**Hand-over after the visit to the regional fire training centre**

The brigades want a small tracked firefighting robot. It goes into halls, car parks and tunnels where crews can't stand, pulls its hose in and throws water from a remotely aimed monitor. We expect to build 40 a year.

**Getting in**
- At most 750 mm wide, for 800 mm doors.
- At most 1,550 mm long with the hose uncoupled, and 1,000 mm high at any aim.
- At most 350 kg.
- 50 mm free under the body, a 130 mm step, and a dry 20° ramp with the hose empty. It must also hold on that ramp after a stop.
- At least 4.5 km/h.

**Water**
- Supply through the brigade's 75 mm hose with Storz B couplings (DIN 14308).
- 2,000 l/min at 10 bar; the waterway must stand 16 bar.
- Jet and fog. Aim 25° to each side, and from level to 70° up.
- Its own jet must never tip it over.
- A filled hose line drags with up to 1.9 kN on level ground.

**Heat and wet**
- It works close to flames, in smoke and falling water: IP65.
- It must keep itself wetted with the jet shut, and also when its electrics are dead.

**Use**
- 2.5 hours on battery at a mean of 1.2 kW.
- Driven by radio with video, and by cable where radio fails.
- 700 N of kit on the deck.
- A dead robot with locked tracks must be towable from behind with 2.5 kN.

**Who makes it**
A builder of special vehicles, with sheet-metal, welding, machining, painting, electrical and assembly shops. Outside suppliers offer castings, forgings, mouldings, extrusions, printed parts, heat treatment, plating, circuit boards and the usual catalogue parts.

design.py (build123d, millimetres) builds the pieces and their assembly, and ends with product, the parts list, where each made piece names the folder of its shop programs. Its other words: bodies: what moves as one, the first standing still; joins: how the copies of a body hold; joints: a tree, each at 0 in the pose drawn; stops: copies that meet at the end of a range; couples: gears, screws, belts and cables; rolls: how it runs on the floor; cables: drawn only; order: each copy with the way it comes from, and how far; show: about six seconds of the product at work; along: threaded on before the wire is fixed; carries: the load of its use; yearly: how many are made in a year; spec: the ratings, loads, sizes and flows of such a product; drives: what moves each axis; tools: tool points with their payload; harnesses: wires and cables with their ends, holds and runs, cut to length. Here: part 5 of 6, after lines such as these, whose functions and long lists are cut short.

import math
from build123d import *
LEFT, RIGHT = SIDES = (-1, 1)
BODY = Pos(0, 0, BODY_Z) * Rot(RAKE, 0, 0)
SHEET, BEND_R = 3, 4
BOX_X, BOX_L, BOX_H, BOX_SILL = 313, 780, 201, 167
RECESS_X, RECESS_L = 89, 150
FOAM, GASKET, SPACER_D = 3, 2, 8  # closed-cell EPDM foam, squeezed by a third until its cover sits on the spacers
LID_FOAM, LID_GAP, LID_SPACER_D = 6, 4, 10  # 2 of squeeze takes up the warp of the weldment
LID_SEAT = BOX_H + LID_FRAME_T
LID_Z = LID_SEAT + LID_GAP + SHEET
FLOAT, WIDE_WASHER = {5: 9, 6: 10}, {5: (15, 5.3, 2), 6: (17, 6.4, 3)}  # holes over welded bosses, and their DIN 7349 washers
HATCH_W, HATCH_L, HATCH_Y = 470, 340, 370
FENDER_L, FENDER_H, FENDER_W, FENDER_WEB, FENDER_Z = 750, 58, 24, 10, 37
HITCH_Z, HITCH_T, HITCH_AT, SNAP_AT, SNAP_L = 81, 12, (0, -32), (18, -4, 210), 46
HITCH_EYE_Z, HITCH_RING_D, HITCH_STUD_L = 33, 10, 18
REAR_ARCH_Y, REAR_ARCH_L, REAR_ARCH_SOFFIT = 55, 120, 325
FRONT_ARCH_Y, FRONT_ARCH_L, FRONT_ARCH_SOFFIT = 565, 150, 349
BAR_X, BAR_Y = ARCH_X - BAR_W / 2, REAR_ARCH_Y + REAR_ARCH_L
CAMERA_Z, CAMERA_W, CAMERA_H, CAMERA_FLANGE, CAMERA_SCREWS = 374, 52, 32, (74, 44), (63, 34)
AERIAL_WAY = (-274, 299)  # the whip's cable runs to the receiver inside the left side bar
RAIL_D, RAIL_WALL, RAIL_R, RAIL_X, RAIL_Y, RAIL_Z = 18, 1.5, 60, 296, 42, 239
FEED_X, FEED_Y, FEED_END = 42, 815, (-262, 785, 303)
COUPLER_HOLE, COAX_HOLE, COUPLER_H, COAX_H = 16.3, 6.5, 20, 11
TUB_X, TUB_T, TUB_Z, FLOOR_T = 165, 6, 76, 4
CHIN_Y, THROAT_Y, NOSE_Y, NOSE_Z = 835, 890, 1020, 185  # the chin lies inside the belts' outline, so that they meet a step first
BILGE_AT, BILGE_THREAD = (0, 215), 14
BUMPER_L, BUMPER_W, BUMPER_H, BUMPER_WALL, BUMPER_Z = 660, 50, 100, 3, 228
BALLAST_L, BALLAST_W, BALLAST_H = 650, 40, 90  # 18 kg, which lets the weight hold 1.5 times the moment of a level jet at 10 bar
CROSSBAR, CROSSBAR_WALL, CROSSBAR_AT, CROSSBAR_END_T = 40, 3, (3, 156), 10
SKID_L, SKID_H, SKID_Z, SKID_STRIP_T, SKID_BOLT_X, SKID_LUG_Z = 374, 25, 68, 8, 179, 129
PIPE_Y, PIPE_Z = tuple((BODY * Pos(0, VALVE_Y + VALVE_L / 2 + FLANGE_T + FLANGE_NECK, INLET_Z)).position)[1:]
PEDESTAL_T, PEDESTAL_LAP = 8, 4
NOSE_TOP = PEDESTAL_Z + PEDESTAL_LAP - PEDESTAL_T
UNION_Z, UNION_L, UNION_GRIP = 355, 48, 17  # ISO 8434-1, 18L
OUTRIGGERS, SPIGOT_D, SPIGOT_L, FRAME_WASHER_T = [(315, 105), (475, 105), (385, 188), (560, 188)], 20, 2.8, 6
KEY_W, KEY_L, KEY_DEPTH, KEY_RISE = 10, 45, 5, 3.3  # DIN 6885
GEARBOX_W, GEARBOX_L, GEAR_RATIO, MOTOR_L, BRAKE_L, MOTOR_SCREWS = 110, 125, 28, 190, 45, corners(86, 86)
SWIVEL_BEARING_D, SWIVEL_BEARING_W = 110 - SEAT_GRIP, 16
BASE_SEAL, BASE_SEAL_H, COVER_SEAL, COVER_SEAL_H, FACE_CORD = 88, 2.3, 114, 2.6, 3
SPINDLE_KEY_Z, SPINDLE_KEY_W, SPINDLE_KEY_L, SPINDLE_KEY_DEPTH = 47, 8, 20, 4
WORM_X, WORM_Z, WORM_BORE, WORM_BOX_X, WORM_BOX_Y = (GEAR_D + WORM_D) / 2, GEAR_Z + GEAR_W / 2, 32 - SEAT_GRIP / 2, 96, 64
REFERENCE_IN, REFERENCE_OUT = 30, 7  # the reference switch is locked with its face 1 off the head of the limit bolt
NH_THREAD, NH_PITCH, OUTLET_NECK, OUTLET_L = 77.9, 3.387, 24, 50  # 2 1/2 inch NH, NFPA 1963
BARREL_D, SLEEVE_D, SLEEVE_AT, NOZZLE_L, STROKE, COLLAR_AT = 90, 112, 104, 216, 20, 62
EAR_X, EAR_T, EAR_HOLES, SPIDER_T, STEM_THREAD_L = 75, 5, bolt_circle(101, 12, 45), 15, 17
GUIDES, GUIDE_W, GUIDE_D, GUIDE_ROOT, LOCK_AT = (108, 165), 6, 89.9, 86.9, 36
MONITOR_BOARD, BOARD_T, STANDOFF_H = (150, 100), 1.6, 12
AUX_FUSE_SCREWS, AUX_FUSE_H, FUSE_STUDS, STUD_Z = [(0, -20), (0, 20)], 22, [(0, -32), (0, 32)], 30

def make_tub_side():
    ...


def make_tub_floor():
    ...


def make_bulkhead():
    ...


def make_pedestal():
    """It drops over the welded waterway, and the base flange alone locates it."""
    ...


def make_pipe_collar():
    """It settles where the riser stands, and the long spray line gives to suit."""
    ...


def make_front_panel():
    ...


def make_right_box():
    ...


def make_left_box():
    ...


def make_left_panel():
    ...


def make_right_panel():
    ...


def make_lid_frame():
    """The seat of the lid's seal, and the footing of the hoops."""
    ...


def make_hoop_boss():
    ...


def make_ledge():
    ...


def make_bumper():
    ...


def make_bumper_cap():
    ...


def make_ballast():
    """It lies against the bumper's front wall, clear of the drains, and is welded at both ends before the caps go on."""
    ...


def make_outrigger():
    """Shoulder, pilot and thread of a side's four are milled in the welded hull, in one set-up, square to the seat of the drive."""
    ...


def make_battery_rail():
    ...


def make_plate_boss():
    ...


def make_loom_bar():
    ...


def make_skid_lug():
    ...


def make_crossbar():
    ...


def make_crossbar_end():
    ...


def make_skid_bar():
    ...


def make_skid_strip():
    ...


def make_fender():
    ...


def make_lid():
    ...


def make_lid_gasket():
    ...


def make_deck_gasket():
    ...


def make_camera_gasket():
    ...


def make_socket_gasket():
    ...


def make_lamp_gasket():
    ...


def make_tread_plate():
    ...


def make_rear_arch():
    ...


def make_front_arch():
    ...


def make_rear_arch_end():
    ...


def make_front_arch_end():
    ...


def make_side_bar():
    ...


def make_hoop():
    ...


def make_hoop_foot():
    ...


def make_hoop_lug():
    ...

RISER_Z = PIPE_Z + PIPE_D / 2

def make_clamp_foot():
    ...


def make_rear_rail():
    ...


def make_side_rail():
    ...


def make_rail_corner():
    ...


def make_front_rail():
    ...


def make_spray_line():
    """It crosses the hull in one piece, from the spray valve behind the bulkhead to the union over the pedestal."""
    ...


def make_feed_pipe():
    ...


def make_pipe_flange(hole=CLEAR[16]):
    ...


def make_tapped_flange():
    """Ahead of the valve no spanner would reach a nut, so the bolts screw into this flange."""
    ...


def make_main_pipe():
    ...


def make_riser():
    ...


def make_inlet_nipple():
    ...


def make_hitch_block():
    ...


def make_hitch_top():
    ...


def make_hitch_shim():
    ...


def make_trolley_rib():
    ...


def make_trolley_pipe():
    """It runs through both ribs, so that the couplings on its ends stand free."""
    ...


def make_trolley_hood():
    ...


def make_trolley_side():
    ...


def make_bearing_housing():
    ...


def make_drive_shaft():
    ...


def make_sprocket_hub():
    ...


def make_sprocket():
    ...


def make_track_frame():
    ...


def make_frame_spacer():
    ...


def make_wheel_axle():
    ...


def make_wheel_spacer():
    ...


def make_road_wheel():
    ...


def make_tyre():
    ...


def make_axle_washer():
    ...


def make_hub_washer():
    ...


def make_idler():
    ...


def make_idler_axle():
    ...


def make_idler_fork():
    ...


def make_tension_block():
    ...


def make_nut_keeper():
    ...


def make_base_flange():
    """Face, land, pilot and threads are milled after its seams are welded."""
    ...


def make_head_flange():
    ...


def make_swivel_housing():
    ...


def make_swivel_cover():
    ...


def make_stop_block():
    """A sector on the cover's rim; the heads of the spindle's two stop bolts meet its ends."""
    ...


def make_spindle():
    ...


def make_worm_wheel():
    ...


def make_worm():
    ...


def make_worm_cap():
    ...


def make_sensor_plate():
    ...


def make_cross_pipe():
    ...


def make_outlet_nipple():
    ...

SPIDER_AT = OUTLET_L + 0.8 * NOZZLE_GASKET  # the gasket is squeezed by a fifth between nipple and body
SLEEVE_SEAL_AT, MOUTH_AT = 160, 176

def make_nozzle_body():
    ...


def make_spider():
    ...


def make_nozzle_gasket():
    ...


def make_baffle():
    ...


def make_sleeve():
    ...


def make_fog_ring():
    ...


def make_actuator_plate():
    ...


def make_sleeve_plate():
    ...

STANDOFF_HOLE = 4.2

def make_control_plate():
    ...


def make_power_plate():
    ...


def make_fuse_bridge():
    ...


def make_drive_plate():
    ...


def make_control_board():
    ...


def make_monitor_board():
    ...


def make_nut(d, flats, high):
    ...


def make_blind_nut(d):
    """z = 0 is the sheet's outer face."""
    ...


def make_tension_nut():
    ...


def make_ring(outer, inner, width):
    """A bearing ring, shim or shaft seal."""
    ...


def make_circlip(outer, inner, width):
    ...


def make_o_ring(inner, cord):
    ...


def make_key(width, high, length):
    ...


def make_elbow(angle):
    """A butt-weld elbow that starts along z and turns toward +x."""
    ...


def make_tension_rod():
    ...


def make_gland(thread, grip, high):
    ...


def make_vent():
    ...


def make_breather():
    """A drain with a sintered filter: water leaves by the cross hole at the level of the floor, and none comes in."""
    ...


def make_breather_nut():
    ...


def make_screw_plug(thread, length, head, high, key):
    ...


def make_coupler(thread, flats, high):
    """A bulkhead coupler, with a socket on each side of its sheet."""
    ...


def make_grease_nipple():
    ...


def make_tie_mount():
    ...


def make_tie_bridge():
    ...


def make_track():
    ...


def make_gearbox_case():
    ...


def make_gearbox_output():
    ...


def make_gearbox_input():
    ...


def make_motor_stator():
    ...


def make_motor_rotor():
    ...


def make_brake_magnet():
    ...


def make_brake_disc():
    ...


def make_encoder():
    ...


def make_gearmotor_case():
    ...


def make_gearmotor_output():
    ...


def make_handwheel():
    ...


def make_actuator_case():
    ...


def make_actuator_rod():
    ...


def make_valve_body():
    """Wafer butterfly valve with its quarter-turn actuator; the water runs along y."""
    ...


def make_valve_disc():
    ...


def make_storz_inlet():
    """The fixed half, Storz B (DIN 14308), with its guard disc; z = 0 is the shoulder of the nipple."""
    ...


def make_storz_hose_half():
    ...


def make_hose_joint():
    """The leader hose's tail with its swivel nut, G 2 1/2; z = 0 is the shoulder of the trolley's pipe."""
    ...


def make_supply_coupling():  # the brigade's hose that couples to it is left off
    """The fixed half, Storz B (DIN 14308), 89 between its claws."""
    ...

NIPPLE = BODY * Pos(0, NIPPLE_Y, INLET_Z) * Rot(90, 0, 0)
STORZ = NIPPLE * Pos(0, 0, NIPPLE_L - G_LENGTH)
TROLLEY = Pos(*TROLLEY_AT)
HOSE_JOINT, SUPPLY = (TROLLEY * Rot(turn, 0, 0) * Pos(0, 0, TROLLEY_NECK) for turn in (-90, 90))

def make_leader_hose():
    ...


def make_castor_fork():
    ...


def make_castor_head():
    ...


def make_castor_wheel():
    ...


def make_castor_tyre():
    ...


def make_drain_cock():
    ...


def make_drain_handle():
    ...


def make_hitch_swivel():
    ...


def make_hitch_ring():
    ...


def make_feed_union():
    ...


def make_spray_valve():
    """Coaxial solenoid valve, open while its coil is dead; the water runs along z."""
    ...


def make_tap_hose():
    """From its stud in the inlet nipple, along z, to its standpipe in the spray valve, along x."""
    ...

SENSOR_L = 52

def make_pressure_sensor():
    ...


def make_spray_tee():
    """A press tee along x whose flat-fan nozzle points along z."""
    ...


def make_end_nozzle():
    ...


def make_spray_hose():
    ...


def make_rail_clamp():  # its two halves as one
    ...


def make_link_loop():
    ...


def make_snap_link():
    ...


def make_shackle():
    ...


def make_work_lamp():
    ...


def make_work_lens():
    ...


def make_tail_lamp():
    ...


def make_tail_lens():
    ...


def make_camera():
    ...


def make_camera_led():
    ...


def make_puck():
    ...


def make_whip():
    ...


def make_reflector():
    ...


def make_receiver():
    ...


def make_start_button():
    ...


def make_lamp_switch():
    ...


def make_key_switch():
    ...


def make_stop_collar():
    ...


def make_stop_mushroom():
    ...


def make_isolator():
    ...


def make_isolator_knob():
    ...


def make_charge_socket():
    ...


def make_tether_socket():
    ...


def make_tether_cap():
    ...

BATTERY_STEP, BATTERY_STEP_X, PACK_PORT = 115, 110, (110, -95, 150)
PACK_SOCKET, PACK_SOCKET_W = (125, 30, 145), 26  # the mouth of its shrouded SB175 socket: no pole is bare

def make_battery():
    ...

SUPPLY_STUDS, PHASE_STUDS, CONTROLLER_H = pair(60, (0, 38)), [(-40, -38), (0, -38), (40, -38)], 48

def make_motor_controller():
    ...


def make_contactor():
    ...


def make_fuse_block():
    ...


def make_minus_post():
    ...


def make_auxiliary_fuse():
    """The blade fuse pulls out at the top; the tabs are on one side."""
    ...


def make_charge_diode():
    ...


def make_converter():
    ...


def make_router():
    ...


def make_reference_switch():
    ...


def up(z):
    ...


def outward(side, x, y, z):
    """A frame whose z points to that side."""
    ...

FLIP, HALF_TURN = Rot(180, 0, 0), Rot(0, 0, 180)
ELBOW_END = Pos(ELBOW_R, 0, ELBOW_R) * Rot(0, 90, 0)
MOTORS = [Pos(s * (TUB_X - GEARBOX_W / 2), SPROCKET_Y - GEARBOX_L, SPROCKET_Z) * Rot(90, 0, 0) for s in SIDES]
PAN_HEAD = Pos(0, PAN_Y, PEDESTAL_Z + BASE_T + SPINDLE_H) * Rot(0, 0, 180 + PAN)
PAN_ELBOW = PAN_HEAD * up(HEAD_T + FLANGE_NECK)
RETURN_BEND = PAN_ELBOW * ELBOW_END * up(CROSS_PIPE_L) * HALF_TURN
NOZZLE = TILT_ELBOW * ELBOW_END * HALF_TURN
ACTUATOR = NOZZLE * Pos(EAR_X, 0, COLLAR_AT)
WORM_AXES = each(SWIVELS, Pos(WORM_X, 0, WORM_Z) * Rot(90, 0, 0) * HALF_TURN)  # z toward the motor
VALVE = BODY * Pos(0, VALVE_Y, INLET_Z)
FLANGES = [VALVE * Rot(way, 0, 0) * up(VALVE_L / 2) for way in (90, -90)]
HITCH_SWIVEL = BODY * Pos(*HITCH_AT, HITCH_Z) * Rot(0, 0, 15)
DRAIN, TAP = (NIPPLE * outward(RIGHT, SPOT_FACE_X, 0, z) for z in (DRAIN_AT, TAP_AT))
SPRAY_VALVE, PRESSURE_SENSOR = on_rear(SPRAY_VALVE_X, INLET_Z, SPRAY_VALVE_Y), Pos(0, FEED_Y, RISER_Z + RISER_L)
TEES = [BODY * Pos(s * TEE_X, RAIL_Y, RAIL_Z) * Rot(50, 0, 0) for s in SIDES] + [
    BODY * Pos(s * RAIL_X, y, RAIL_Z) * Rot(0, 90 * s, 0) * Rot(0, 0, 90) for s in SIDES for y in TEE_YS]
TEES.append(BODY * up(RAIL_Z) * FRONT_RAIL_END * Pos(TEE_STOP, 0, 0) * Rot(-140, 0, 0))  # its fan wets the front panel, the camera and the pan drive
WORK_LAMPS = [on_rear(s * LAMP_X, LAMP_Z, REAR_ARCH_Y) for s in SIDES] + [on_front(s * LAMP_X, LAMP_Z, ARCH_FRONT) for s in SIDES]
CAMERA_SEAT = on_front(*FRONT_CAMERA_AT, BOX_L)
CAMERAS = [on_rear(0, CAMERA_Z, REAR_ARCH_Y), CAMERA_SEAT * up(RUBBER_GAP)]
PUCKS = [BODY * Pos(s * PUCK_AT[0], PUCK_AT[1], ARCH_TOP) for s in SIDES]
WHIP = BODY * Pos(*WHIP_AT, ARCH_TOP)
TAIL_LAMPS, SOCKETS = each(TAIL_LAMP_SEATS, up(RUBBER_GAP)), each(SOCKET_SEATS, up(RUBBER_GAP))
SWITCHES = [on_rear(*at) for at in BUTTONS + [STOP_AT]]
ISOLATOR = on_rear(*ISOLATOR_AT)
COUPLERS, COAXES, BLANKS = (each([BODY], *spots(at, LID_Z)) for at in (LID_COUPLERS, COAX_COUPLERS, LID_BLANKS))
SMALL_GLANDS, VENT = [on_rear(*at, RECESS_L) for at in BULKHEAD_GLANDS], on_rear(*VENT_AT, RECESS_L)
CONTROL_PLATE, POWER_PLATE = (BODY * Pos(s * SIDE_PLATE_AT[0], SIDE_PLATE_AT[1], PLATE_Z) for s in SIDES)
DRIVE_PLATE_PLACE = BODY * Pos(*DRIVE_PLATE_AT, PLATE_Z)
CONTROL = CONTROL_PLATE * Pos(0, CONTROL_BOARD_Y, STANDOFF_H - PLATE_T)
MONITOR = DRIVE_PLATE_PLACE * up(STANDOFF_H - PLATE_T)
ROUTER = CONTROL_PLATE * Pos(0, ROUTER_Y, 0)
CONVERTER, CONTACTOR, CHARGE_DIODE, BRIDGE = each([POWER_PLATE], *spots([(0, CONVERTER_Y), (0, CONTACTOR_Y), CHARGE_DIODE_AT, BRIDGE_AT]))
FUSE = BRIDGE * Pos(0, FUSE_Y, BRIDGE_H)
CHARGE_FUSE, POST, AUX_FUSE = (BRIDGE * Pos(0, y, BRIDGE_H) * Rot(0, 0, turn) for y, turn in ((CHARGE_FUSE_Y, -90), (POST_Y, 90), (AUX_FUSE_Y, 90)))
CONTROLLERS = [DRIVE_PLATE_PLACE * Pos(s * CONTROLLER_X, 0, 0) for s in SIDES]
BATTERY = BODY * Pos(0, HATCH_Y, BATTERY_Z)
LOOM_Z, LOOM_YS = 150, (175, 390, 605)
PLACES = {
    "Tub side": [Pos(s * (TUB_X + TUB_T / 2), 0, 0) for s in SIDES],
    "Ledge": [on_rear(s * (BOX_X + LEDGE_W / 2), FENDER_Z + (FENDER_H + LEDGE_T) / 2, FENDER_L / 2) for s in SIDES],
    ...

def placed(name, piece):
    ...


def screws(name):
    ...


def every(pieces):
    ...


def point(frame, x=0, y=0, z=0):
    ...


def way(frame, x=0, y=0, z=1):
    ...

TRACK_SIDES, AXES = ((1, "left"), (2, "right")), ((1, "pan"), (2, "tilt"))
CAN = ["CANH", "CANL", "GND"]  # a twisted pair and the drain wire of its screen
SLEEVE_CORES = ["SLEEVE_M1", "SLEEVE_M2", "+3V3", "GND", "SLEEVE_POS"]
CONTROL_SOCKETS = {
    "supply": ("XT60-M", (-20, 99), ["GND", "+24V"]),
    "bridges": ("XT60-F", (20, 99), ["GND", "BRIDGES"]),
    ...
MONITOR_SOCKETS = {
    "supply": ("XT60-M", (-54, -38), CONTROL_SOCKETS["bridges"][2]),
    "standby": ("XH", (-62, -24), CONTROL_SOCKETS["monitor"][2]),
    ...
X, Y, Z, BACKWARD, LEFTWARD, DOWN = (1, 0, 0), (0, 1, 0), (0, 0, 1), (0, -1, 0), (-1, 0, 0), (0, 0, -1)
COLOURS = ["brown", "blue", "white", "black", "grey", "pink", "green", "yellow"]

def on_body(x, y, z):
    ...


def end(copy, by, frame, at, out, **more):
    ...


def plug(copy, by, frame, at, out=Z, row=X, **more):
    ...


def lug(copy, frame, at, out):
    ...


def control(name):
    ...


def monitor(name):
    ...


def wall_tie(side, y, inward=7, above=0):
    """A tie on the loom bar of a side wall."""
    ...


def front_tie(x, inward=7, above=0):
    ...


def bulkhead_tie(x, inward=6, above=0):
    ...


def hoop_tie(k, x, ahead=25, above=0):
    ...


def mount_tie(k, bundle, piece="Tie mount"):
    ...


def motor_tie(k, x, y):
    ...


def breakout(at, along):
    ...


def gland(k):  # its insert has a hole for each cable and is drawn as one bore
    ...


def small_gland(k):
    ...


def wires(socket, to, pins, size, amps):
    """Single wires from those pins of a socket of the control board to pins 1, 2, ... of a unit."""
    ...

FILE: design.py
def cable(kind, d, start, to, nets, amps, first_pin=1, to_pin=1):
    """A cable whose first two cores carry the current."""
    return {"kind": kind, "d": d, "from": start, "to": to, "cores": [[net, str(first_pin + k), str(to_pin + k), COLOURS[k], amps if k < 2 else 0.02] for k, net in enumerate(nets)]}


def can_pair(start, to, first_pin):
    return cable("2x0.22 screened twisted-pair cable", 4.6, start, to, CAN, 0.05, first_pin, 3)


def axis_cables(axis):
    """Motor, encoder and reference switch each have a cable of their own."""
    return [cable("2x0.5 robot cable", 5, axis, "motor", MONITOR_SOCKETS[axis][2], 3.4),
            cable("4x0.14 screened twisted-pair robot cable", 4.4, "encoder", "motor", MONITOR_SOCKETS[f"{axis} encoder"][2], 0.05, to_pin=3),
            cable("3x0.14 robot cable", 3, "reference", "switch", MONITOR_SOCKETS[f"{axis} switch"][2], 0.02)]


def harness(name, ends, holds, runs, after="Plate screw-1", **conductors):
    return {"name": name, "after": after, "ends": ends, "holds": holds, "runs": runs, **conductors}


def power_link(name, net, start, to, route, holds=None, size="25 mm2 silicone red", amps=90, **more):
    return harness(name, {"a": start, "b": to}, holds or {}, [["a", *route, "b"]], wires=[[net, "a.1", "b.1", size, amps]], **more)


def supply_stud(k, pole, out, stacked=0):
    return lug(f"Motor controller-{k}", CONTROLLERS[k - 1], (*SUPPLY_STUDS[pole], CONTROLLER_H + stacked), out)


def minus_post(out, stacked):
    return lug("Minus post-1", POST * Rot(0, 0, -90), (0, 0, STUD_Z + stacked * LUG_STACK), out)


def fuse_stud(k, out):
    return lug("Fuse block-1", FUSE, (*FUSE_STUDS[k], STUD_Z), out)


def fuse_tab(y, copy="Auxiliary fuse-1", frame=AUX_FUSE):
    return end(copy, "spade 6.3", frame, (9, y, AUX_FUSE_H - 8), X)


def diode_tab(y):
    return end("Charge diode-1", "spade 6.3", CHARGE_DIODE, (0, y, AUX_FUSE_H), Z)


def coupler(k, side, **more):
    return plug(every("Lid coupler, Network coupler")[k - 1], "M12 8", COUPLERS[k - 1], (0, 0, side * COUPLER_H), (0, 0, side), **COLOURED, **more)


def coax_coupler(k, side):
    return plug(f"Coax coupler-{k}", "SMA", COAXES[k - 1], (0, 0, side * COAX_H), (0, 0, side))


def sleeved(*via):
    return {"via": list(via), "cover": "sleeve"}


def panel_lead(copy, frame, depth, by="lead"):
    return plug(copy, by, frame, (0, 0, -depth), DOWN)


def lamp_plug(k):
    return panel_lead(f"Work lamp-{k}", WORK_LAMPS[k - 1], SHEET, "M8 3")


def lamp_feed(socket):
    cores = [[net, str(k), str(k), COLOURS[k - 1], 0.5] for k, net in enumerate(CONTROL_SOCKETS[socket][2], 1)]
    return {"kind": "4x0.34 cable", "d": 4.4, "from": socket, "to": "lamps", "cores": cores}


def camera_lead(k):
    return end(f"Camera-{k}", "lead", CAMERAS[k - 1], (0, 0.5 - CAMERA_H / 2, -14), BACKWARD)


def puck_lead(k, route, holds):
    ends = {"puck": plug(f"Puck antenna-{k}", "SMA", PUCKS[k - 1], (0, 0, -12), DOWN, Y, exit=[-SIDES[k - 1], 0, 0]), "lid": coax_coupler(k, ABOVE)}
    return harness(f"Video aerial {k}", ends, holds, [["puck", *route, "lid"]], WITH_ARCHES, cables=[{"kind": "coax", "d": 2.5, "from": "puck", "to": "lid"}])


MINUS, WITH_BATTERY, WITH_ARCHES = "25 mm2 silicone black", "Battery screw-1", "Arch screw-1"
ABOVE, BELOW = 1, -1
LUG_STACK = 2.5  # a second lug lies on the first
THREADED, COLOURED = {"fitted_in_place": True}, {"keyed": "by housing colour"}

HARNESSES = [
    harness("Battery leads", {"pack": plug("Battery-1", "SB175", BATTERY, PACK_SOCKET, Y, DOWN, after=WITH_BATTERY), "fuse": fuse_stud(1, (-1, 0.8, 0)), "post": minus_post((-0.7, 1, 0), 0)},
            {}, [["pack", 240, "fuse"], ["pack", 195, "post"]], wires=[["B+", "pack.1", "fuse.1", "25 mm2 silicone red", 90], ["B-", "pack.2", "post.1", MINUS, 90]]),
    power_link("Fuse to isolator", "FUSED", fuse_stud(0, (0.8, -1, 0)), lug("Isolator-1", ISOLATOR * FLIP, (18, 0, 48), X), [285, on_body(258, 215, 170)]),
    power_link("Isolator to contactor", "+48V", lug("Isolator-1", ISOLATOR * FLIP, (-18, 0, 48), BACKWARD), lug("Contactor-1", CONTACTOR, (0, -15, 58), (1, -0.6, 0)),
               [255, "t1", 165, "t2", 180], {"t1": wall_tie(RIGHT, 180), "t2": wall_tie(RIGHT, 340)}),
    power_link("Drive plus", "DRIVE+", lug("Contactor-1", CONTACTOR, (0, 15, 58), Y), supply_stud(2, 1, X), [135, "t", 150], {"t": wall_tie(RIGHT, 630, 0, -7)}),
    power_link("Drive minus", "B-", minus_post((1, 0.8, 0), 1), supply_stud(2, 0, (0.4, -1, 0)), [190, "t", 240], {"t": wall_tie(RIGHT, 550, 0, 7)}, size=MINUS),
    power_link("Bridge plus", "DRIVE+", supply_stud(2, 1, (-1, 1, 0), LUG_STACK), supply_stud(1, 1, (1, 1, 0)), [185, "t", 225], {"t": front_tie(50, 0, -7)}, amps=45),
    power_link("Bridge minus", "B-", supply_stud(2, 0, (-1, 1, 0), LUG_STACK), supply_stud(1, 0, (1, 1, 0)), [225, "t", 185], {"t": front_tie(-50, 0, -7)}, size=MINUS, amps=45),
    power_link("Auxiliary link", "+48V", lug("Contactor-1", CONTACTOR, (0, -15, 58 + LUG_STACK), (-1, -0.4, 0)), fuse_tab(7), [95], size="2.5 mm2 silicone red", amps=8),
    harness("Converter feed", {"fuse": fuse_tab(-7), "minus": minus_post((1, -0.4, 0), 2), "in": plug("Converter-1", "XT60", CONVERTER, (0, 60, 16), Y)},
            {}, [["fuse", 170, on_body(262, 455, 100), "in"], ["minus", 180, on_body(268, 385, 110), "in"]],
            wires=[["AUX48", "fuse.1", "in.2", "1.5 mm2 silicone red", 8], ["B-", "minus.1", "in.1", "1.5 mm2 silicone black", 8]]),
    harness("Charging",
            {"socket": panel_lead("Charge socket-1", SOCKETS[1], 35), "pack": plug("Battery-1", "XT60", BATTERY, PACK_PORT, X, Y, after=WITH_BATTERY, **COLOURED),
             "anode": diode_tab(-7), "fuse": fuse_tab(-7, "Charge fuse-1", CHARGE_FUSE)},
            {"t1": wall_tie(RIGHT, 130, 0, 7)}, [["socket", 115, "t1", 245, on_body(190, 200, 175), "pack"], ["t1", 185, "anode"], ["fuse", 145, on_body(180, 215, 150), "pack"]],
            wires=[["CHARGER", "socket.1", "anode.1", "AWG12 silicone red", 15], ["CHARGE+", "fuse.1", "pack.2", "AWG12 silicone red", 15],
                   ["CHARGE-", "socket.2", "pack.1", "AWG12 silicone black", 15]]),
    power_link("Charge link", "BLOCKED", diode_tab(7), fuse_tab(7, "Charge fuse-1", CHARGE_FUSE), [140, on_body(255, 185, 120)], size="AWG12 silicone red", amps=15),
    harness("Rear panel",
            {"stop": control("stop"), "panel": control("panel"), "tail": control("tail"),
             "start": panel_lead("Start button-1", SWITCHES[0], 42, "JST XH 2") | COLOURED,
             "light": panel_lead("Lamp switch-1", SWITCHES[1], 42, "JST XH 2") | COLOURED,
             "key": panel_lead("Key switch-1", SWITCHES[2], 42, "JST XH 3"), "button": panel_lead("Stop collar-1", SWITCHES[3], 42, "JST XH 4"),
             "left": panel_lead("Tail lamp-1", TAIL_LAMPS[0], SHEET, "JST XH 2") | COLOURED, "right": panel_lead("Tail lamp-2", TAIL_LAMPS[1], SHEET, "JST XH 2") | COLOURED},
            {"t1": wall_tie(LEFT, 115), "t2": bulkhead_tie(-65), "t3": bulkhead_tie(65)},
            [["stop", 155, "t1"], ["panel", 145, "t1"], ["tail", 160, "t1"], ["t1", 185, "start"], ["t1", 185, "light"], ["t1", 205, "key"], ["t1", 250, "left"],
             {"via": ["t1", 275, on_body(-240, 95, 160), "t2", 135, "t3"], "cover": "braid"}, ["t3", 190, "button"], ["t3", 235, "right"]],
            wires=wires("stop", "button", (1, 2, 3, 4), "AWG22", 0.1) + wires("panel", "start", (1, 2), "AWG24", 0.01) + wires("panel", "light", (3, 4), "AWG24", 0.01)
            + wires("panel", "key", (5, 6, 7), "AWG24", 0.1) + wires("tail", "left", (1, 2), "AWG22", 0.15) + wires("tail", "right", (3, 4), "AWG22", 0.15)),
    harness("Main loom",
            {**{name: control(name) for name in ("supply", "bridges", "monitor", "drives", "router", "contactor")},
             "radio": plug("Router-1", "Micro-Fit 2x2", ROUTER, (-15, 55, 36)), "power": monitor("supply"), "standby": monitor("standby"),
             **{side: plug(f"Motor controller-{k}", "Micro-Fit 2x3", CONTROLLERS[k - 1], (30 * SIDES[k - 1], 0, CONTROLLER_H)) for k, side in TRACK_SIDES},
             "coil": end("Contactor-1", "lead", CONTACTOR, (0, 28, 20), Y), "converter": plug("Converter-1", "XT60", CONVERTER, (0, -60, 16), BACKWARD, keyed="by gender")},
            {"t1": wall_tie(LEFT, 400, 10), "t2": wall_tie(LEFT, 570, 10), "t3": front_tie(-150, 9), "t4": front_tie(100, 8), "t5": wall_tie(RIGHT, 650), "t6": wall_tie(RIGHT, 360, 0, -6)},
            [["supply", 140, "t1"], ["bridges", 155, "t1"], ["monitor", 160, "t1"], ["drives", 165, "t1"], ["router", 185, "t1"], ["contactor", 195, "t1"], ["t1", 180, "radio"],
             {"via": ["t1", 172, "t2", 280, on_body(-260, 725, LOOM_Z), "t3", 260, "t4", 240, "t5", 300, "t6"], "cover": "braid"},
             ["t2", 170, "left"], ["t3", 215, "power"], ["t3", 210, "standby"], ["t4", 180, "right"], ["t5", 185, "coil"], ["t6", 210, "converter"]],
            wires=wires("supply", "converter", (1, 2), "AWG12 silicone", 14) + wires("bridges", "power", (1, 2), "AWG14 silicone", 7.3)
            + wires("monitor", "standby", (1, 2), "AWG22", 1.1) + wires("router", "radio", (1, 2, 3, 4), "AWG22", 0.9)
            + wires("drives", "left", (1, 2), "AWG24", 0.1) + wires("drives", "right", (6, 7), "AWG24", 0.1) + wires("contactor", "coil", (1, 2), "AWG22", 0.2),
            cables=[can_pair("monitor", "standby", 3), can_pair("drives", "left", 3), can_pair("drives", "right", 8)]),
    harness("Brakes", {"brakes": control("brakes"), **{side: end(f"Brake magnet-{k}", "lead", MOTORS[k - 1], (0, 50, MOTOR_L + 30), Y) for k, side in TRACK_SIDES}},
            {"t": bulkhead_tie(-45, 0, -6), "t1": mount_tie(3, 3.6), "t2": mount_tie(4, 3.6)},
            [["brakes", 320, on_body(-190, 190, 100), "t"], ["t", 265, on_body(-60, 190, 20), "t1", 160, "left"], ["t", 315, on_body(90, 190, 20), "t2", 160, "right"]],
            cables=[cable("2x0.34 cable", 3.6, "brakes", side, ["ENABLE", "BRAKE"], 0.65, 2 * k - 1) for k, side in TRACK_SIDES]),
    harness("Valve", {"valve": monitor("valve") | THREADED, "actuator": end("Valve body-1", "lead", VALVE, (55, -10, 220), X)},
            {"g": small_gland(1), "t0": wall_tie(LEFT, 215, 0, 5), "t1": wall_tie(LEFT, 375, 0, 5), "t2": wall_tie(LEFT, 545, 0, 5)},
            [["actuator", 115, "g", 420, on_body(0, 190, 160), on_body(-200, 170, 165), "t0", 165, "t1", 180, "t2", 340, "valve"]],
            cables=[cable("2x0.34 cable", 3.6, "valve", "actuator", MONITOR_SOCKETS["valve"][2], 0.9)]),
    harness("Spray valve", {"spray": control("spray") | THREADED, "coil": end("Spray valve-1", "lead", SPRAY_VALVE, (-10, -25, 22), BACKWARD)},
            {"g": small_gland(2), "t": bulkhead_tie(30, 0, -5), "t1": wall_tie(LEFT, 245, 0, 5)},
            [["coil", 110, "g", 285, on_body(90, 190, 0), "t", 410, on_body(-60, 168, 80), on_body(-200, 180, 120), "t1", 160, "spray"]],
            cables=[cable("2x0.34 cable", 3.6, "spray", "coil", CONTROL_SOCKETS["spray"][2], 0.75)]),
    harness("Pan",
            {"pan": monitor("pan") | THREADED, "encoder": monitor("pan encoder") | THREADED, "reference": monitor("pan switch") | THREADED, "pressure": monitor("pressure") | THREADED,
             "motor": end("Gearmotor case-1", "lead", WORM_AXES[0], (18, 0, WORM_BOX_Y + 115), X),
             "switch": end("Reference switch-1", "lead", PLACES["Reference switch"][0], (0, 0, REFERENCE_OUT), Z), "sensor": end("Pressure sensor-1", "lead", PRESSURE_SENSOR, (0, 0, SENSOR_L), Z)},
            {"t": front_tie(125, 0, 8), "g": gland(2), "y": breakout((195, BOX_L + 65, 34), Y), "m": motor_tie(1, 0, -21)},
            [["pan", 185, "t"], ["encoder", 180, "t"], ["reference", 175, "t"], ["pressure", 180, "t"], sleeved("t", 205, on_body(185, 735, 95), "g"), sleeved("g", 60, "y"), sleeved("y", 205, "motor"),
             sleeved("y", 250, "m", 165, "switch"), sleeved("y", 250, "sensor")],
            cables=[*axis_cables("pan"), cable("2x0.14 twisted-pair robot cable", 3.5, "pressure", "sensor", MONITOR_SOCKETS["pressure"][2], 0.02)]),
    harness("Tilt and nozzle",
            {"tilt": monitor("tilt") | THREADED, "encoder": monitor("tilt encoder") | THREADED, "reference": monitor("tilt switch") | THREADED, "sleeve": monitor("sleeve") | THREADED,
             "motor": end("Gearmotor case-2", "lead", WORM_AXES[1], (0, -18, WORM_BOX_Y + 115), BACKWARD),
             "switch": end("Reference switch-2", "lead", PLACES["Reference switch"][1], (0, 0, REFERENCE_OUT), Z), "actuator": end("Actuator case-1", "lead", ACTUATOR, (17, 0, -90), X)},
            {"t": front_tie(-130, 0, 8), "g": gland(1), "neck": mount_tie(1, 11, "Tie bridge"), "throat": mount_tie(2, 10, "Tie bridge"), "m": motor_tie(2, -21, 0)},
            [["tilt", 190, "t"], ["encoder", 200, "t"], ["reference", 180, "t"], ["sleeve", 220, "t"], sleeved("t", 220, on_body(-210, 735, 95), "g"), sleeved("g", 320, "neck"),
             sleeved("neck", 175, point(PAN_HEAD, -58, 0, 24), "throat"), sleeved("throat", 125, "motor"), sleeved("throat", 185, "m", 165, "switch"),
             sleeved("neck", 405, point(PAN_HEAD, -160, 10, 100), "actuator")],
            cables=[*axis_cables("tilt"), cable("5x0.14 robot cable", 3.8, "sleeve", "actuator", SLEEVE_CORES, 0.5)]),
    harness("Rear lamps", {"lid": coupler(1, ABOVE, row=Y, exit=LEFTWARD), **{side: lamp_plug(k) for k, side in TRACK_SIDES}},
            {"h1": hoop_tie(1, 100, 24), "h2": hoop_tie(1, -80, 24), "y": breakout((-180, 158, 310), Z)},
            [["right", 145, "h1", 190, "h2", 130, "y"], ["left", 115, "y"], ["y", 80, "lid"]], WITH_ARCHES,
            cables=[cable("2x0.34 cable", 3.6, "lid", side, ["LIGHTS", "LAMP"], 0.5, 2 * k - 1) for k, side in TRACK_SIDES]),
    harness("Front lamps", {"lid": coupler(2, ABOVE), **{side: lamp_plug(k + 2) for k, side in TRACK_SIDES}},
            {"h1": hoop_tie(2, 100, 24), "h2": hoop_tie(2, -100, 24)}, [["right", 120, "h1", 210, "h2", 155, "lid"], ["left", 120, "lid"]], WITH_ARCHES,
            cables=[cable("2x0.34 cable", 3.6, "lid", side, ["LIGHTS", "LAMP"], 0.5, 2 * k - 1) for k, side in TRACK_SIDES]),
    harness("Receiver", {"lid": coupler(3, ABOVE), "radio": end("Receiver-1", "lead", BODY, (-100, FRONT_ARCH_Y + 18, 380), X)},
            {"h": hoop_tie(2, -70, 0, -24)}, [["radio", 118, "h", 140, "lid"]], WITH_ARCHES,
            cables=[cable("8x0.14 twisted-pair cable", 4.9, "lid", "radio", CONTROL_SOCKETS["receiver"][2], 0.15)]),
    harness("Control aerial", {"whip": panel_lead("Whip antenna-1", WHIP, 12, "SMA"), "radio": plug("Receiver-1", "SMA", BODY, (-210, FRONT_ARCH_Y + 18, 380), LEFTWARD, Y)},
            {"h": hoop_tie(1, -125, 19, 15)},
            [["whip", 95, "h"],
             sleeved("h", 745, on_body(-200, 138, 365), on_body(-262, 142, 315), *[on_body(AERIAL_WAY[0], y, AERIAL_WAY[1]) for y in (BAR_Y - 8, FRONT_ARCH_Y + 8)],
                     on_body(-274, 598, 335), "radio")],
            WITH_ARCHES, cables=[{"kind": "coax", "d": 2.5, "from": "whip", "to": "radio"}]),
    puck_lead(1, [120, "h1", 205, "h2", 195], {"h1": hoop_tie(1, -100, 0, 23), "h2": hoop_tie(1, 90, 16, 16)}),
    puck_lead(2, [185], {}),
    harness("Rear camera", {"camera": camera_lead(1), "lid": coupler(4, ABOVE)}, {"h": hoop_tie(1, 70, 17, -17)}, [["camera", 110, "h", 125, "lid"]], WITH_ARCHES,
            cables=[{"kind": "Cat6", "d": 4, "from": "camera", "to": "lid", "amps": 0.15}]),
    harness("Rear lamp feed", {"rear": control("rear"), "lamps": coupler(1, BELOW)}, {}, [["rear", 230, "lamps"]], cables=[lamp_feed("rear")]),
    harness("Front arch feed", {"front": control("front"), "receiver": control("receiver"), "lamps": coupler(2, BELOW), "radio": coupler(3, BELOW)},
            {"t1": wall_tie(LEFT, 560, 0, -8), "t2": wall_tie(LEFT, 360, 0, -8)}, [["front", 205, "t2"], ["receiver", 190, "t2"], ["t2", 210, "t1"], ["t1", 225, "lamps"], ["t1", 255, "radio"]],
            cables=[lamp_feed("front"), cable("8x0.14 twisted-pair cable", 4.9, "receiver", "radio", CONTROL_SOCKETS["receiver"][2], 0.15)]),
    harness("Video feed",
            {**{f"lid{k}": coax_coupler(k, BELOW) for k in (1, 2)}, **{f"sma{k}": plug("Router-1", "SMA", ROUTER, (60 - 40 * k, -60, 36)) for k in (1, 2)},
             "camera": coupler(4, BELOW), "port": plug("Router-1", "RJ45", ROUTER, (20, -25, 36))},
            {"t1": bulkhead_tie(20, 0, 7), "t2": wall_tie(LEFT, 325, 7)},
            [["lid1", 225, "t1"], ["lid2", 285, "t1"], ["camera", 180, "t1"], sleeved("t1", 405, on_body(-200, 190, 130), "t2"), ["t2", 160, "sma1"], ["t2", 150, "sma2"], ["t2", 180, "port"]],
            cables=[*[{"kind": "coax", "d": 2.5, "from": f"lid{k}", "to": f"sma{k}"} for k in (1, 2)], {"kind": "Cat6", "d": 4, "from": "camera", "to": "port", "amps": 0.15}]),
    harness("Front camera", {"camera": camera_lead(2), "port": plug("Router-1", "RJ45", ROUTER, (20, 20, 36))},
            {"t1": front_tie(170, -6), "t2": front_tie(-170, -6), "t3": wall_tie(LEFT, 600, 0, 7)}, [["camera", 115, "t1", 345, "t2", 235, "t3", 180, "port"]], "Front camera screw-4",
            cables=[{"kind": "Cat6", "d": 4, "from": "camera", "to": "port", "amps": 0.15}]),
    harness("Tether",
            {"socket": panel_lead("Tether socket-1", SOCKETS[0], 35, "RJ45"), "port": plug("Router-1", "RJ45", ROUTER, (-15, -25, 36))},
            {"t": wall_tie(LEFT, 230, 0, -5)}, [["socket", 190, "t", 275, "port"]], cables=[{"kind": "Cat6", "d": 4, "from": "socket", "to": "port"}]),
    harness("Tether stop", {"socket": panel_lead("Tether socket-1", SOCKETS[0] * Pos(16, 0, 0), 35, "JST XH 4") | COLOURED, "tether": control("tether")},
            {}, [["socket", 190, "tether"]], cables=[cable("4x0.34 cable", 4.4, "tether", "socket", CONTROL_SOCKETS["tether"][2], 0.04)]),
]
for k, side in TRACK_SIDES:
    s, controller, motor = SIDES[k - 1], CONTROLLERS[k - 1], MOTORS[k - 1]
    studs = {str(n): point(controller, *at, CONTROLLER_H) for n, at in enumerate(PHASE_STUDS, 1)}
    HARNESSES += [
        harness(f"Phases {side}",
                {"drive": end(f"Motor controller-{k}", "ring M6", controller, (*PHASE_STUDS[1], CONTROLLER_H), BACKWARD, pins=studs, row=way(controller)),
                 "motor": plug(f"Motor stator-{k}", "lead", motor, (0, 60, 120), DOWN, pitch=9)},
                {}, [["drive", 275, on_body(s * 135, 560, 10), "motor"]],
                wires=[[f"{side} {phase}", f"drive.{n}", f"motor.{n}", f"10 mm2 silicone {colour}", 50] for n, phase, colour in zip(studs, "UVW", ("yellow", "green", "blue"))]),
        harness(f"Encoder {side}",
                {"drive": plug(f"Motor controller-{k}", "Micro-Fit 2x4", controller, (-30 * s, 0, CONTROLLER_H), **COLOURED),
                 "encoder": end(f"Encoder-{k}", "lead", motor, (0, 27, MOTOR_L + BRAKE_L + 20), Y)},
                {"t": mount_tie(k, 5)}, [["drive", 335, on_body(s * 90, 565, 50), "t", 150, "encoder"]],
                cables=[cable("8x0.14 screened cable", 5, "drive", "encoder", [f"{side} {net}" for net in ("5V", "0V", "A", "B", "HU", "HV", "HW", "TEMP")], 0.1)]),
    ]


if __name__ == "__main__":
    assembly = Compound(children=[
        Pos() * make_tub_floor(),  # Tub floor-1
        BODY * Pos(0, RECESS_L, 0) * make_bulkhead(),  # Bulkhead-1
        up(NOSE_TOP) * make_pedestal(),  # Pedestal-1
        Pos(0, FEED_Y, NOSE_TOP + PEDESTAL_T) * make_pipe_collar(),  # Pipe collar-1
        BODY * Pos(0, BOX_L, 0) * make_front_panel(),  # Front panel-1
        BODY * make_left_box(),  # Left box-1
        BODY * make_right_box(),  # Right box-1
        BODY * make_left_panel(),  # Left panel-1
        BODY * make_right_panel(),  # Right panel-1
        outward(RIGHT, 0, NOSE_Y + BUMPER_W / 2, BUMPER_Z) * make_bumper(),  # Bumper-1
        outward(RIGHT, 0, NOSE_Y + BUMPER_W - BUMPER_WALL - BALLAST_W / 2, BUMPER_Z) * make_ballast(),  # Ballast-1
        outward(RIGHT, 0, *CROSSBAR_AT) * make_crossbar(),  # Crossbar-1
        outward(RIGHT, 0, CROSSBAR_AT[0], SKID_Z + SKID_H / 2) * make_skid_bar(),  # Skid bar-1
        Pos(0, CROSSBAR_AT[0], SKID_Z - SKID_STRIP_T) * make_skid_strip(),  # Skid strip-1
        BODY * make_lid(),  # Lid-1
        BODY * up(BOX_H) * make_lid_frame(),  # Lid frame-1
        BODY * up(LID_SEAT) * make_lid_gasket(),  # Lid gasket-1
        Pos(*BILGE_AT, TUB_Z) * FLIP * make_screw_plug(BILGE_THREAD, 12, 19, 3, 6),  # Bilge plug-1
        BODY * Pos(0, HATCH_Y, LID_Z) * make_deck_gasket(),  # Deck gasket-1
        BODY * Pos(0, HATCH_Y, LID_Z + GASKET) * make_tread_plate(),  # Tread plate-1
        BODY * Pos(0, REAR_ARCH_Y, 0) * make_rear_arch(),  # Rear arch-1
        BODY * Pos(0, FRONT_ARCH_Y, 0) * make_front_arch(),  # Front arch-1
        BODY * outward(RIGHT, 0, RAIL_Y, RAIL_Z) * make_rear_rail(),  # Rear rail-1
        BODY * up(RAIL_Z) * make_front_rail(),  # Front rail-1
        TEES[-1] * Rot(0, 90, 0) * make_end_nozzle(),  # End nozzle-1
        TAP * make_tap_hose(),  # Tap hose-1
        SPRAY_VALVE * make_spray_valve(),  # Spray valve-1
        Pos() * make_spray_line(),  # Spray line-1
        PRESSURE_SENSOR * make_pressure_sensor(),  # Pressure sensor-1
        Pos() * make_feed_pipe(),  # Feed pipe-1
        BODY * make_spray_hose(),  # Spray hose-1
        Pos(0, PIPE_Y, PIPE_Z) * make_main_pipe(),  # Main pipe-1
        Pos(0, FEED_Y, RISER_Z) * make_riser(),  # Riser-1
        NIPPLE * make_inlet_nipple(),  # Inlet nipple-1
        BODY * make_hitch_block(),  # Hitch block-1
        BODY * up(HITCH_Z - HITCH_T) * make_hitch_top(),  # Hitch top-1
        HITCH_SWIVEL * make_hitch_swivel(),  # Hitch swivel-1
        HITCH_SWIVEL * up(HITCH_EYE_Z) * Rot(0, -27, 0) * make_hitch_ring(),  # Hitch ring-1
        BODY * Pos(*SNAP_AT) * make_snap_link(),  # Snap link-1
        BODY * Pos(*SNAP_AT) * up(4.55 - SNAP_L) * Rot(0, 0, -35) * make_shackle(),  # Shackle-1
        VALVE * make_valve_body(),  # Valve body-1
        VALVE * make_valve_disc(),  # Valve disc-1
        STORZ * make_storz_inlet(),  # Storz inlet-1
        STORZ * make_storz_hose_half(),  # Storz hose half-1
        DRAIN * make_drain_cock(),  # Drain cock-1
        DRAIN * make_drain_handle(),  # Drain handle-1
        Pos() * make_leader_hose(),  # Leader hose-1
        HOSE_JOINT * make_hose_joint(),  # Hose joint-1
        TROLLEY * Rot(-90, 0, 0) * make_trolley_pipe(),  # Trolley pipe-1
        TROLLEY * make_trolley_hood(),  # Trolley hood-1
        SUPPLY * make_supply_coupling(),  # Supply coupling-1
        PAN_ELBOW * ELBOW_END * make_cross_pipe(),  # Cross pipe-1
        RETURN_BEND * make_elbow(180),  # Return bend-1
        NOZZLE * make_outlet_nipple(),  # Outlet nipple-1
        NOZZLE * make_nozzle_body(),  # Nozzle body-1
        NOZZLE * up(OUTLET_L) * make_nozzle_gasket(),  # Nozzle gasket-1
        NOZZLE * up(SPIDER_AT) * make_spider(),  # Spider-1
        NOZZLE * make_baffle(),  # Baffle-1
        NOZZLE * make_sleeve(),  # Sleeve-1
        NOZZLE * up(SLEEVE_SEAL_AT) * make_o_ring(84, 3.5),  # Sleeve seal-1
        NOZZLE * make_fog_ring(),  # Fog ring-1
        NOZZLE * up(COLLAR_AT) * make_actuator_plate(),  # Actuator plate-1
        NOZZLE * up(SLEEVE_AT - EAR_T) * make_sleeve_plate(),  # Sleeve plate-1
        ACTUATOR * make_actuator_case(),  # Actuator case-1
        ACTUATOR * make_actuator_rod(),  # Actuator rod-1
        WHIP * make_whip(),  # Whip antenna-1
        WHIP * up(-SHEET) * FLIP * make_nut(10, 16, 5),  # Whip nut-1
        BODY * Pos(0, FRONT_ARCH_Y + SHEET, 0) * make_receiver(),  # Receiver-1
        SWITCHES[0] * make_start_button(),  # Start button-1
        SWITCHES[1] * make_lamp_switch(),  # Lamp switch-1
        SWITCHES[2] * make_key_switch(),  # Key switch-1

        SWITCHES[3] * make_stop_collar(),  # Stop collar-1
        SWITCHES[3] * make_stop_mushroom(),  # Stop mushroom-1
        ISOLATOR * make_isolator(),  # Isolator-1
        ISOLATOR * make_isolator_knob(),  # Isolator knob-1
        SOCKETS[0] * make_tether_socket(),  # Tether socket-1
        SOCKETS[0] * make_tether_cap(),  # Tether cap-1
        SOCKETS[1] * make_charge_socket(),  # Charge socket-1
        BATTERY * make_battery(),  # Battery-1
        CONTROL_PLATE * make_control_plate(),  # Control plate-1
        POWER_PLATE * make_power_plate(),  # Power plate-1
        DRIVE_PLATE_PLACE * make_drive_plate(),  # Drive plate-1
        CONTROL * make_control_board(),  # Control board-1
        MONITOR * make_monitor_board(),  # Monitor board-1
        ROUTER * make_router(),  # Router-1
        BRIDGE * make_fuse_bridge(),  # Fuse bridge-1
        FUSE * make_fuse_block(),  # Fuse block-1
        POST * make_minus_post(),  # Minus post-1
        CONVERTER * make_converter(),  # Converter-1
        CONTACTOR * make_contactor(),  # Contactor-1
        BODY * Pos(SNAP_AT[0], 0, 0) * make_link_loop(),  # Link loop-1
        CAMERA_SEAT * make_camera_gasket(),  # Camera gasket-1
        VENT * make_vent(),  # Vent-1
        AUX_FUSE * make_auxiliary_fuse(),  # Auxiliary fuse-1
        CHARGE_FUSE * make_auxiliary_fuse(),  # Charge fuse-1
        CHARGE_DIODE * make_charge_diode(),  # Charge diode-1
        Pos(FEED_X, FEED_Y, UNION_Z) * make_feed_union(),  # Feed union-1
        *placed("Tub side", make_tub_side()),  # Tub side
        *placed("Ledge", make_ledge()),  # Ledge
        *placed("Fender", make_fender()),  # Fender
        *placed("Bumper cap", make_bumper_cap()),  # Bumper cap
        *placed("Outrigger", make_outrigger()),  # Outrigger
        *placed("Battery rail", make_battery_rail()),  # Battery rail
        *placed("Plate boss", make_plate_boss()),  # Plate boss
        *placed("Loom bar", make_loom_bar()),  # Loom bar
        *placed("Lid nut", make_blind_nut(5)),  # Lid nut
        *placed("Deck nut", make_blind_nut(5)),  # Deck nut
        *placed("Hoop boss", make_hoop_boss()),  # Hoop boss
        *placed("Fender nut", make_blind_nut(6)),  # Fender nut
        *placed("Hitch nut", make_blind_nut(6)),  # Hitch nut
        *placed("Socket nut", make_blind_nut(5)),  # Socket nut
        *placed("Work lamp nut", make_blind_nut(4)),  # Work lamp nut
        *placed("Tail lamp nut", make_blind_nut(4)),  # Tail lamp nut
        *placed("Side nut", make_blind_nut(6)),  # Side nut
        *placed("Roof nut", make_blind_nut(4)),  # Roof nut
        *placed("Camera nut", make_blind_nut(3)),  # Camera nut
        *placed("Bridge nut", make_blind_nut(4)),  # Bridge nut
        *placed("Side washer", make_ring(*WIDE_WASHER[6])),  # Side washer
        *placed("Hitch shim", make_hitch_shim()),  # Hitch shim
        *placed("Socket gasket", make_socket_gasket()),  # Socket gasket
        *placed("Lamp gasket", make_lamp_gasket()),  # Lamp gasket
        *placed("Breather", make_breather()),  # Breather
        *placed("Breather nut", make_breather_nut()),  # Breather nut
        *placed("Lid spacer", make_ring(LID_SPACER_D, 5.3, LID_GAP)),  # Lid spacer
        *placed("Deck spacer", make_ring(SPACER_D, 5.3, GASKET)),  # Deck spacer
        *placed("Fender spacer", make_ring(SPACER_D, 6.2, FENDER_WEB)),  # Fender spacer
        *placed("Fender washer", make_ring(12, 6.4, 1.6)),  # Fender washer
        *placed("Lid washer", make_ring(*WIDE_WASHER[5])),  # Lid washer
        *placed("Plate washer", make_ring(*WIDE_WASHER[5])),  # Plate washer
        *placed("Battery washer", make_ring(*WIDE_WASHER[6])),  # Battery washer
        *placed("Tail washer", make_ring(16, 8.4, 1.6)),  # Tail washer
        *placed("Lanyard washer", make_ring(12, 6.4, 1.6)),  # Lanyard washer
        *placed("Clamp foot", make_clamp_foot()),  # Clamp foot
        *placed("Skid lug", make_skid_lug()),  # Skid lug
        *placed("Crossbar end", make_crossbar_end()),  # Crossbar end
        *placed("Rear arch end", make_rear_arch_end()),  # Rear arch end
        *placed("Front arch end", make_front_arch_end()),  # Front arch end
        *placed("Side bar", make_side_bar()),  # Side bar
        *placed("Hoop", make_hoop()),  # Hoop
        *placed("Hoop foot", make_hoop_foot()),  # Hoop foot
        *placed("Hoop lug", make_hoop_lug()),  # Hoop lug
        *placed("Rail corner", make_rail_corner()),  # Rail corner
        *placed("Side rail", make_side_rail()),  # Side rail
        *placed("Spray tee", make_spray_tee()),  # Spray tee
        *placed("Rail clamp", make_rail_clamp()),  # Rail clamp
        FLANGES[0] * make_pipe_flange(),  # Pipe flange-1
        FLANGES[1] * make_tapped_flange(),  # Tapped flange-1
        *placed("Elbow", make_elbow(90)),  # Elbow
        *placed("Trolley rib", make_trolley_rib()),  # Trolley rib
        *placed("Trolley side", make_trolley_side()),  # Trolley side
        *placed("Castor head", make_castor_head()),  # Castor head
        *placed("Castor fork", make_castor_fork()),  # Castor fork
        *placed("Castor wheel", make_castor_wheel()),  # Castor wheel
        *placed("Castor tyre", make_castor_tyre()),  # Castor tyre
        *placed("Track", make_track()),  # Track
        *placed("Bearing housing", make_bearing_housing()),  # Bearing housing
        *placed("Drive shaft", make_drive_shaft()),  # Drive shaft
        *placed("Shaft bearing inner", make_ring(49, 35, 17)),  # Shaft bearing inner
        *placed("Shaft bearing outer", make_ring(72, 49.1, 17)),  # Shaft bearing outer
        *placed("Housing circlip", make_circlip(75, 64, 2.5)),  # Housing circlip
        *placed("Shaft seal", make_ring(62, 48, 8)),  # Shaft seal
        *placed("Shaft key", make_key(KEY_W, 8, KEY_L)),  # Shaft key
        *placed("Sprocket hub", make_sprocket_hub()),  # Sprocket hub
        *placed("Sprocket", make_sprocket()),  # Sprocket
        *placed("Hub washer", make_hub_washer()),  # Hub washer
        *placed("Gearbox case", make_gearbox_case()),  # Gearbox case
        *placed("Gearbox output", make_gearbox_output()),  # Gearbox output
        *placed("Gearbox input", make_gearbox_input()),  # Gearbox input
        *placed("Motor stator", make_motor_stator()),  # Motor stator
        *placed("Motor rotor", make_motor_rotor()),  # Motor rotor
        *placed("Brake magnet", make_brake_magnet()),  # Brake magnet
        *placed("Brake disc", make_brake_disc()),  # Brake disc
        *placed("Encoder", make_encoder()),  # Encoder
        *placed("Track frame", make_track_frame()),  # Track frame
        *placed("Frame spacer", make_frame_spacer()),  # Frame spacer
        *placed("Frame washer", make_ring(30, 13, FRAME_WASHER_T)),  # Frame washer
        *placed("Wheel axle", make_wheel_axle()),  # Wheel axle
        *placed("Wheel spacer", make_wheel_spacer()),  # Wheel spacer
        *placed("Road wheel", make_road_wheel()),  # Road wheel
        *placed("Tyre", make_tyre()),  # Tyre
        *placed("Wheel bearing inner", make_ring(28.6, 20, 14)),  # Wheel bearing inner
        *placed("Wheel bearing outer", make_ring(47, 29.2, 14)),  # Wheel bearing outer
        *placed("Wheel circlip", make_circlip(49.5, 41, 1.75)),  # Wheel circlip
        *placed("Axle washer", make_axle_washer()),  # Axle washer
        *placed("Idler", make_idler()),  # Idler
        *placed("Idler axle", make_idler_axle()),  # Idler axle
        *placed("Idler shim", make_ring(28, 20.1, 1)),  # Idler shim
        *placed("Idler fork", make_idler_fork()),  # Idler fork
        *placed("Tension rod", make_tension_rod()),  # Tension rod
        *placed("Tension block", make_tension_block()),  # Tension block
        *placed("Nut keeper", make_nut_keeper()),  # Nut keeper
        *placed("Tension nut", make_tension_nut()),  # Tension nut
        *placed("Base flange", make_base_flange()),  # Base flange
        *placed("Head flange", make_head_flange()),  # Head flange
        *placed("Swivel housing", make_swivel_housing()),  # Swivel housing
        *placed("Swivel cover", make_swivel_cover()),  # Swivel cover
        *placed("Spindle", make_spindle()),  # Spindle
        *placed("Spindle key", make_key(SPINDLE_KEY_W, 7, SPINDLE_KEY_L)),  # Spindle key
        *placed("Spindle circlip", make_circlip(87, 76.5, 2.5)),  # Spindle circlip
        *placed("Worm wheel", make_worm_wheel()),  # Worm wheel
        *placed("Lower bearing inner", make_ring(92, 80, SWIVEL_BEARING_W)),  # Lower bearing inner
        *placed("Lower bearing outer", make_ring(110, 92.1, SWIVEL_BEARING_W)),  # Lower bearing outer
        *placed("Upper bearing inner", make_ring(92, 80, SWIVEL_BEARING_W)),  # Upper bearing inner
        *placed("Upper bearing outer", make_ring(110, 92.1, SWIVEL_BEARING_W)),  # Upper bearing outer
        *placed("Swivel seal", make_o_ring(72, 3.5)),  # Swivel seal
        *placed("Base seal", make_o_ring(BASE_SEAL, FACE_CORD)),  # Base seal
        *placed("Cover seal", make_o_ring(COVER_SEAL, FACE_CORD)),  # Cover seal
        *placed("Stop block", make_stop_block()),  # Stop block
        *placed("Grease nipple", make_grease_nipple()),  # Grease nipple
        *placed("Guide ring", make_circlip(GUIDE_D, GUIDE_ROOT, GUIDE_W)),  # Guide ring
        *placed("Worm", make_worm()),  # Worm
        *placed("Worm bearing inner", make_ring(18.4, 12, 10)),  # Worm bearing inner
        *placed("Worm bearing outer", make_ring(32, 19, 10)),  # Worm bearing outer
        *placed("Worm cap", make_worm_cap()),  # Worm cap
        *placed("Handwheel", make_handwheel()),  # Handwheel
        *placed("Gearmotor case", make_gearmotor_case()),  # Gearmotor case
        *placed("Gearmotor output", make_gearmotor_output()),  # Gearmotor output
        *placed("Sensor plate", make_sensor_plate()),  # Sensor plate
        *placed("Reference switch", make_reference_switch()),  # Reference switch
        *placed("Work lamp", make_work_lamp()),  # Work lamp
        *placed("Work lens", make_work_lens()),  # Work lens
        *placed("Tail lamp", make_tail_lamp()),  # Tail lamp
        *placed("Tail lens", make_tail_lens()),  # Tail lens
        *placed("Camera", make_camera()),  # Camera
        *placed("Camera LED", make_camera_led()),  # Camera LED
        *placed("Puck antenna", make_puck()),  # Puck antenna
        *placed("Reflector", make_reflector()),  # Reflector
        *placed("Switch nut", make_nut(22, 27, 5)),  # Switch nut
        *placed("Gland", make_gland(20, 10.5, 22)),  # Gland
        *placed("Gland nut", make_nut(20, 24, 5)),  # Gland nut
        *placed("Blanking plug", make_screw_plug(20, 9, 24, 5, 8)),  # Blanking plug
        *placed("Lid coupler", make_coupler(16, 20, COUPLER_H)),  # Lid coupler
        *placed("Network coupler", make_coupler(16, 20, COUPLER_H)),  # Network coupler
        *placed("Coupler nut", make_nut(16, 19, 4)),  # Coupler nut
        *placed("Coax coupler", make_coupler(6.35, 11, COAX_H)),  # Coax coupler
        *placed("Coax nut", make_nut(6.35, 8, 2)),  # Coax nut
        *placed("Small gland", make_gland(12, 4, 17)),  # Small gland
        *placed("Small gland nut", make_nut(12, 17, 5)),  # Small gland nut
        *placed("Tie mount", make_tie_mount()),  # Tie mount
        *placed("Tie bridge", make_tie_bridge()),  # Tie bridge
        *placed("Standoff", make_ring(STANDOFF_HOLE, 3, STANDOFF_H)),  # Standoff
        *placed("Motor controller", make_motor_controller()),  # Motor controller
        *screws("Lid screw"),  # Lid screw
        *screws("Deck screw"),  # Deck screw
        *screws("Fender screw"),  # Fender screw
        *screws("Crossbar bolt"),  # Crossbar bolt
        *screws("Tail bolt"),  # Tail bolt
        *screws("Lanyard screw"),  # Lanyard screw
        *screws("Skid bolt"),  # Skid bolt
        *screws("Hoop screw"),  # Hoop screw
        *screws("Arch screw"),  # Arch screw
        *screws("Clamp screw"),  # Clamp screw
        *screws("Flange bolt"),  # Flange bolt
        *screws("Hitch screw"),  # Hitch screw
        *screws("Trolley screw"),  # Trolley screw
        *screws("Castor bolt"),  # Castor bolt
        *screws("Housing screw"),  # Housing screw
        *screws("Sprocket screw"),  # Sprocket screw
        *screws("Hub bolt"),  # Hub bolt
        *screws("Motor screw"),  # Motor screw
        *screws("Brake screw"),  # Brake screw
        *screws("Encoder screw"),  # Encoder screw
        *screws("Frame bolt"),  # Frame bolt
        *screws("Axle bolt"),  # Axle bolt
        *screws("Swivel screw"),  # Swivel screw
        *screws("Stop block screw"),  # Stop block screw
        *screws("Head screw"),  # Head screw
        *screws("Limit bolt"),  # Limit bolt
        *screws("Stop bolt"),  # Stop bolt
        *screws("Worm screw"),  # Worm screw
        *screws("Grub screw"),  # Grub screw
        *screws("Sensor screw"),  # Sensor screw
        *screws("Nozzle screw"),  # Nozzle screw
        *screws("Rod screw"),  # Rod screw
        *screws("Nozzle lock"),  # Nozzle lock
        *screws("Lamp screw"),  # Lamp screw
        *screws("Camera screw"),  # Camera screw
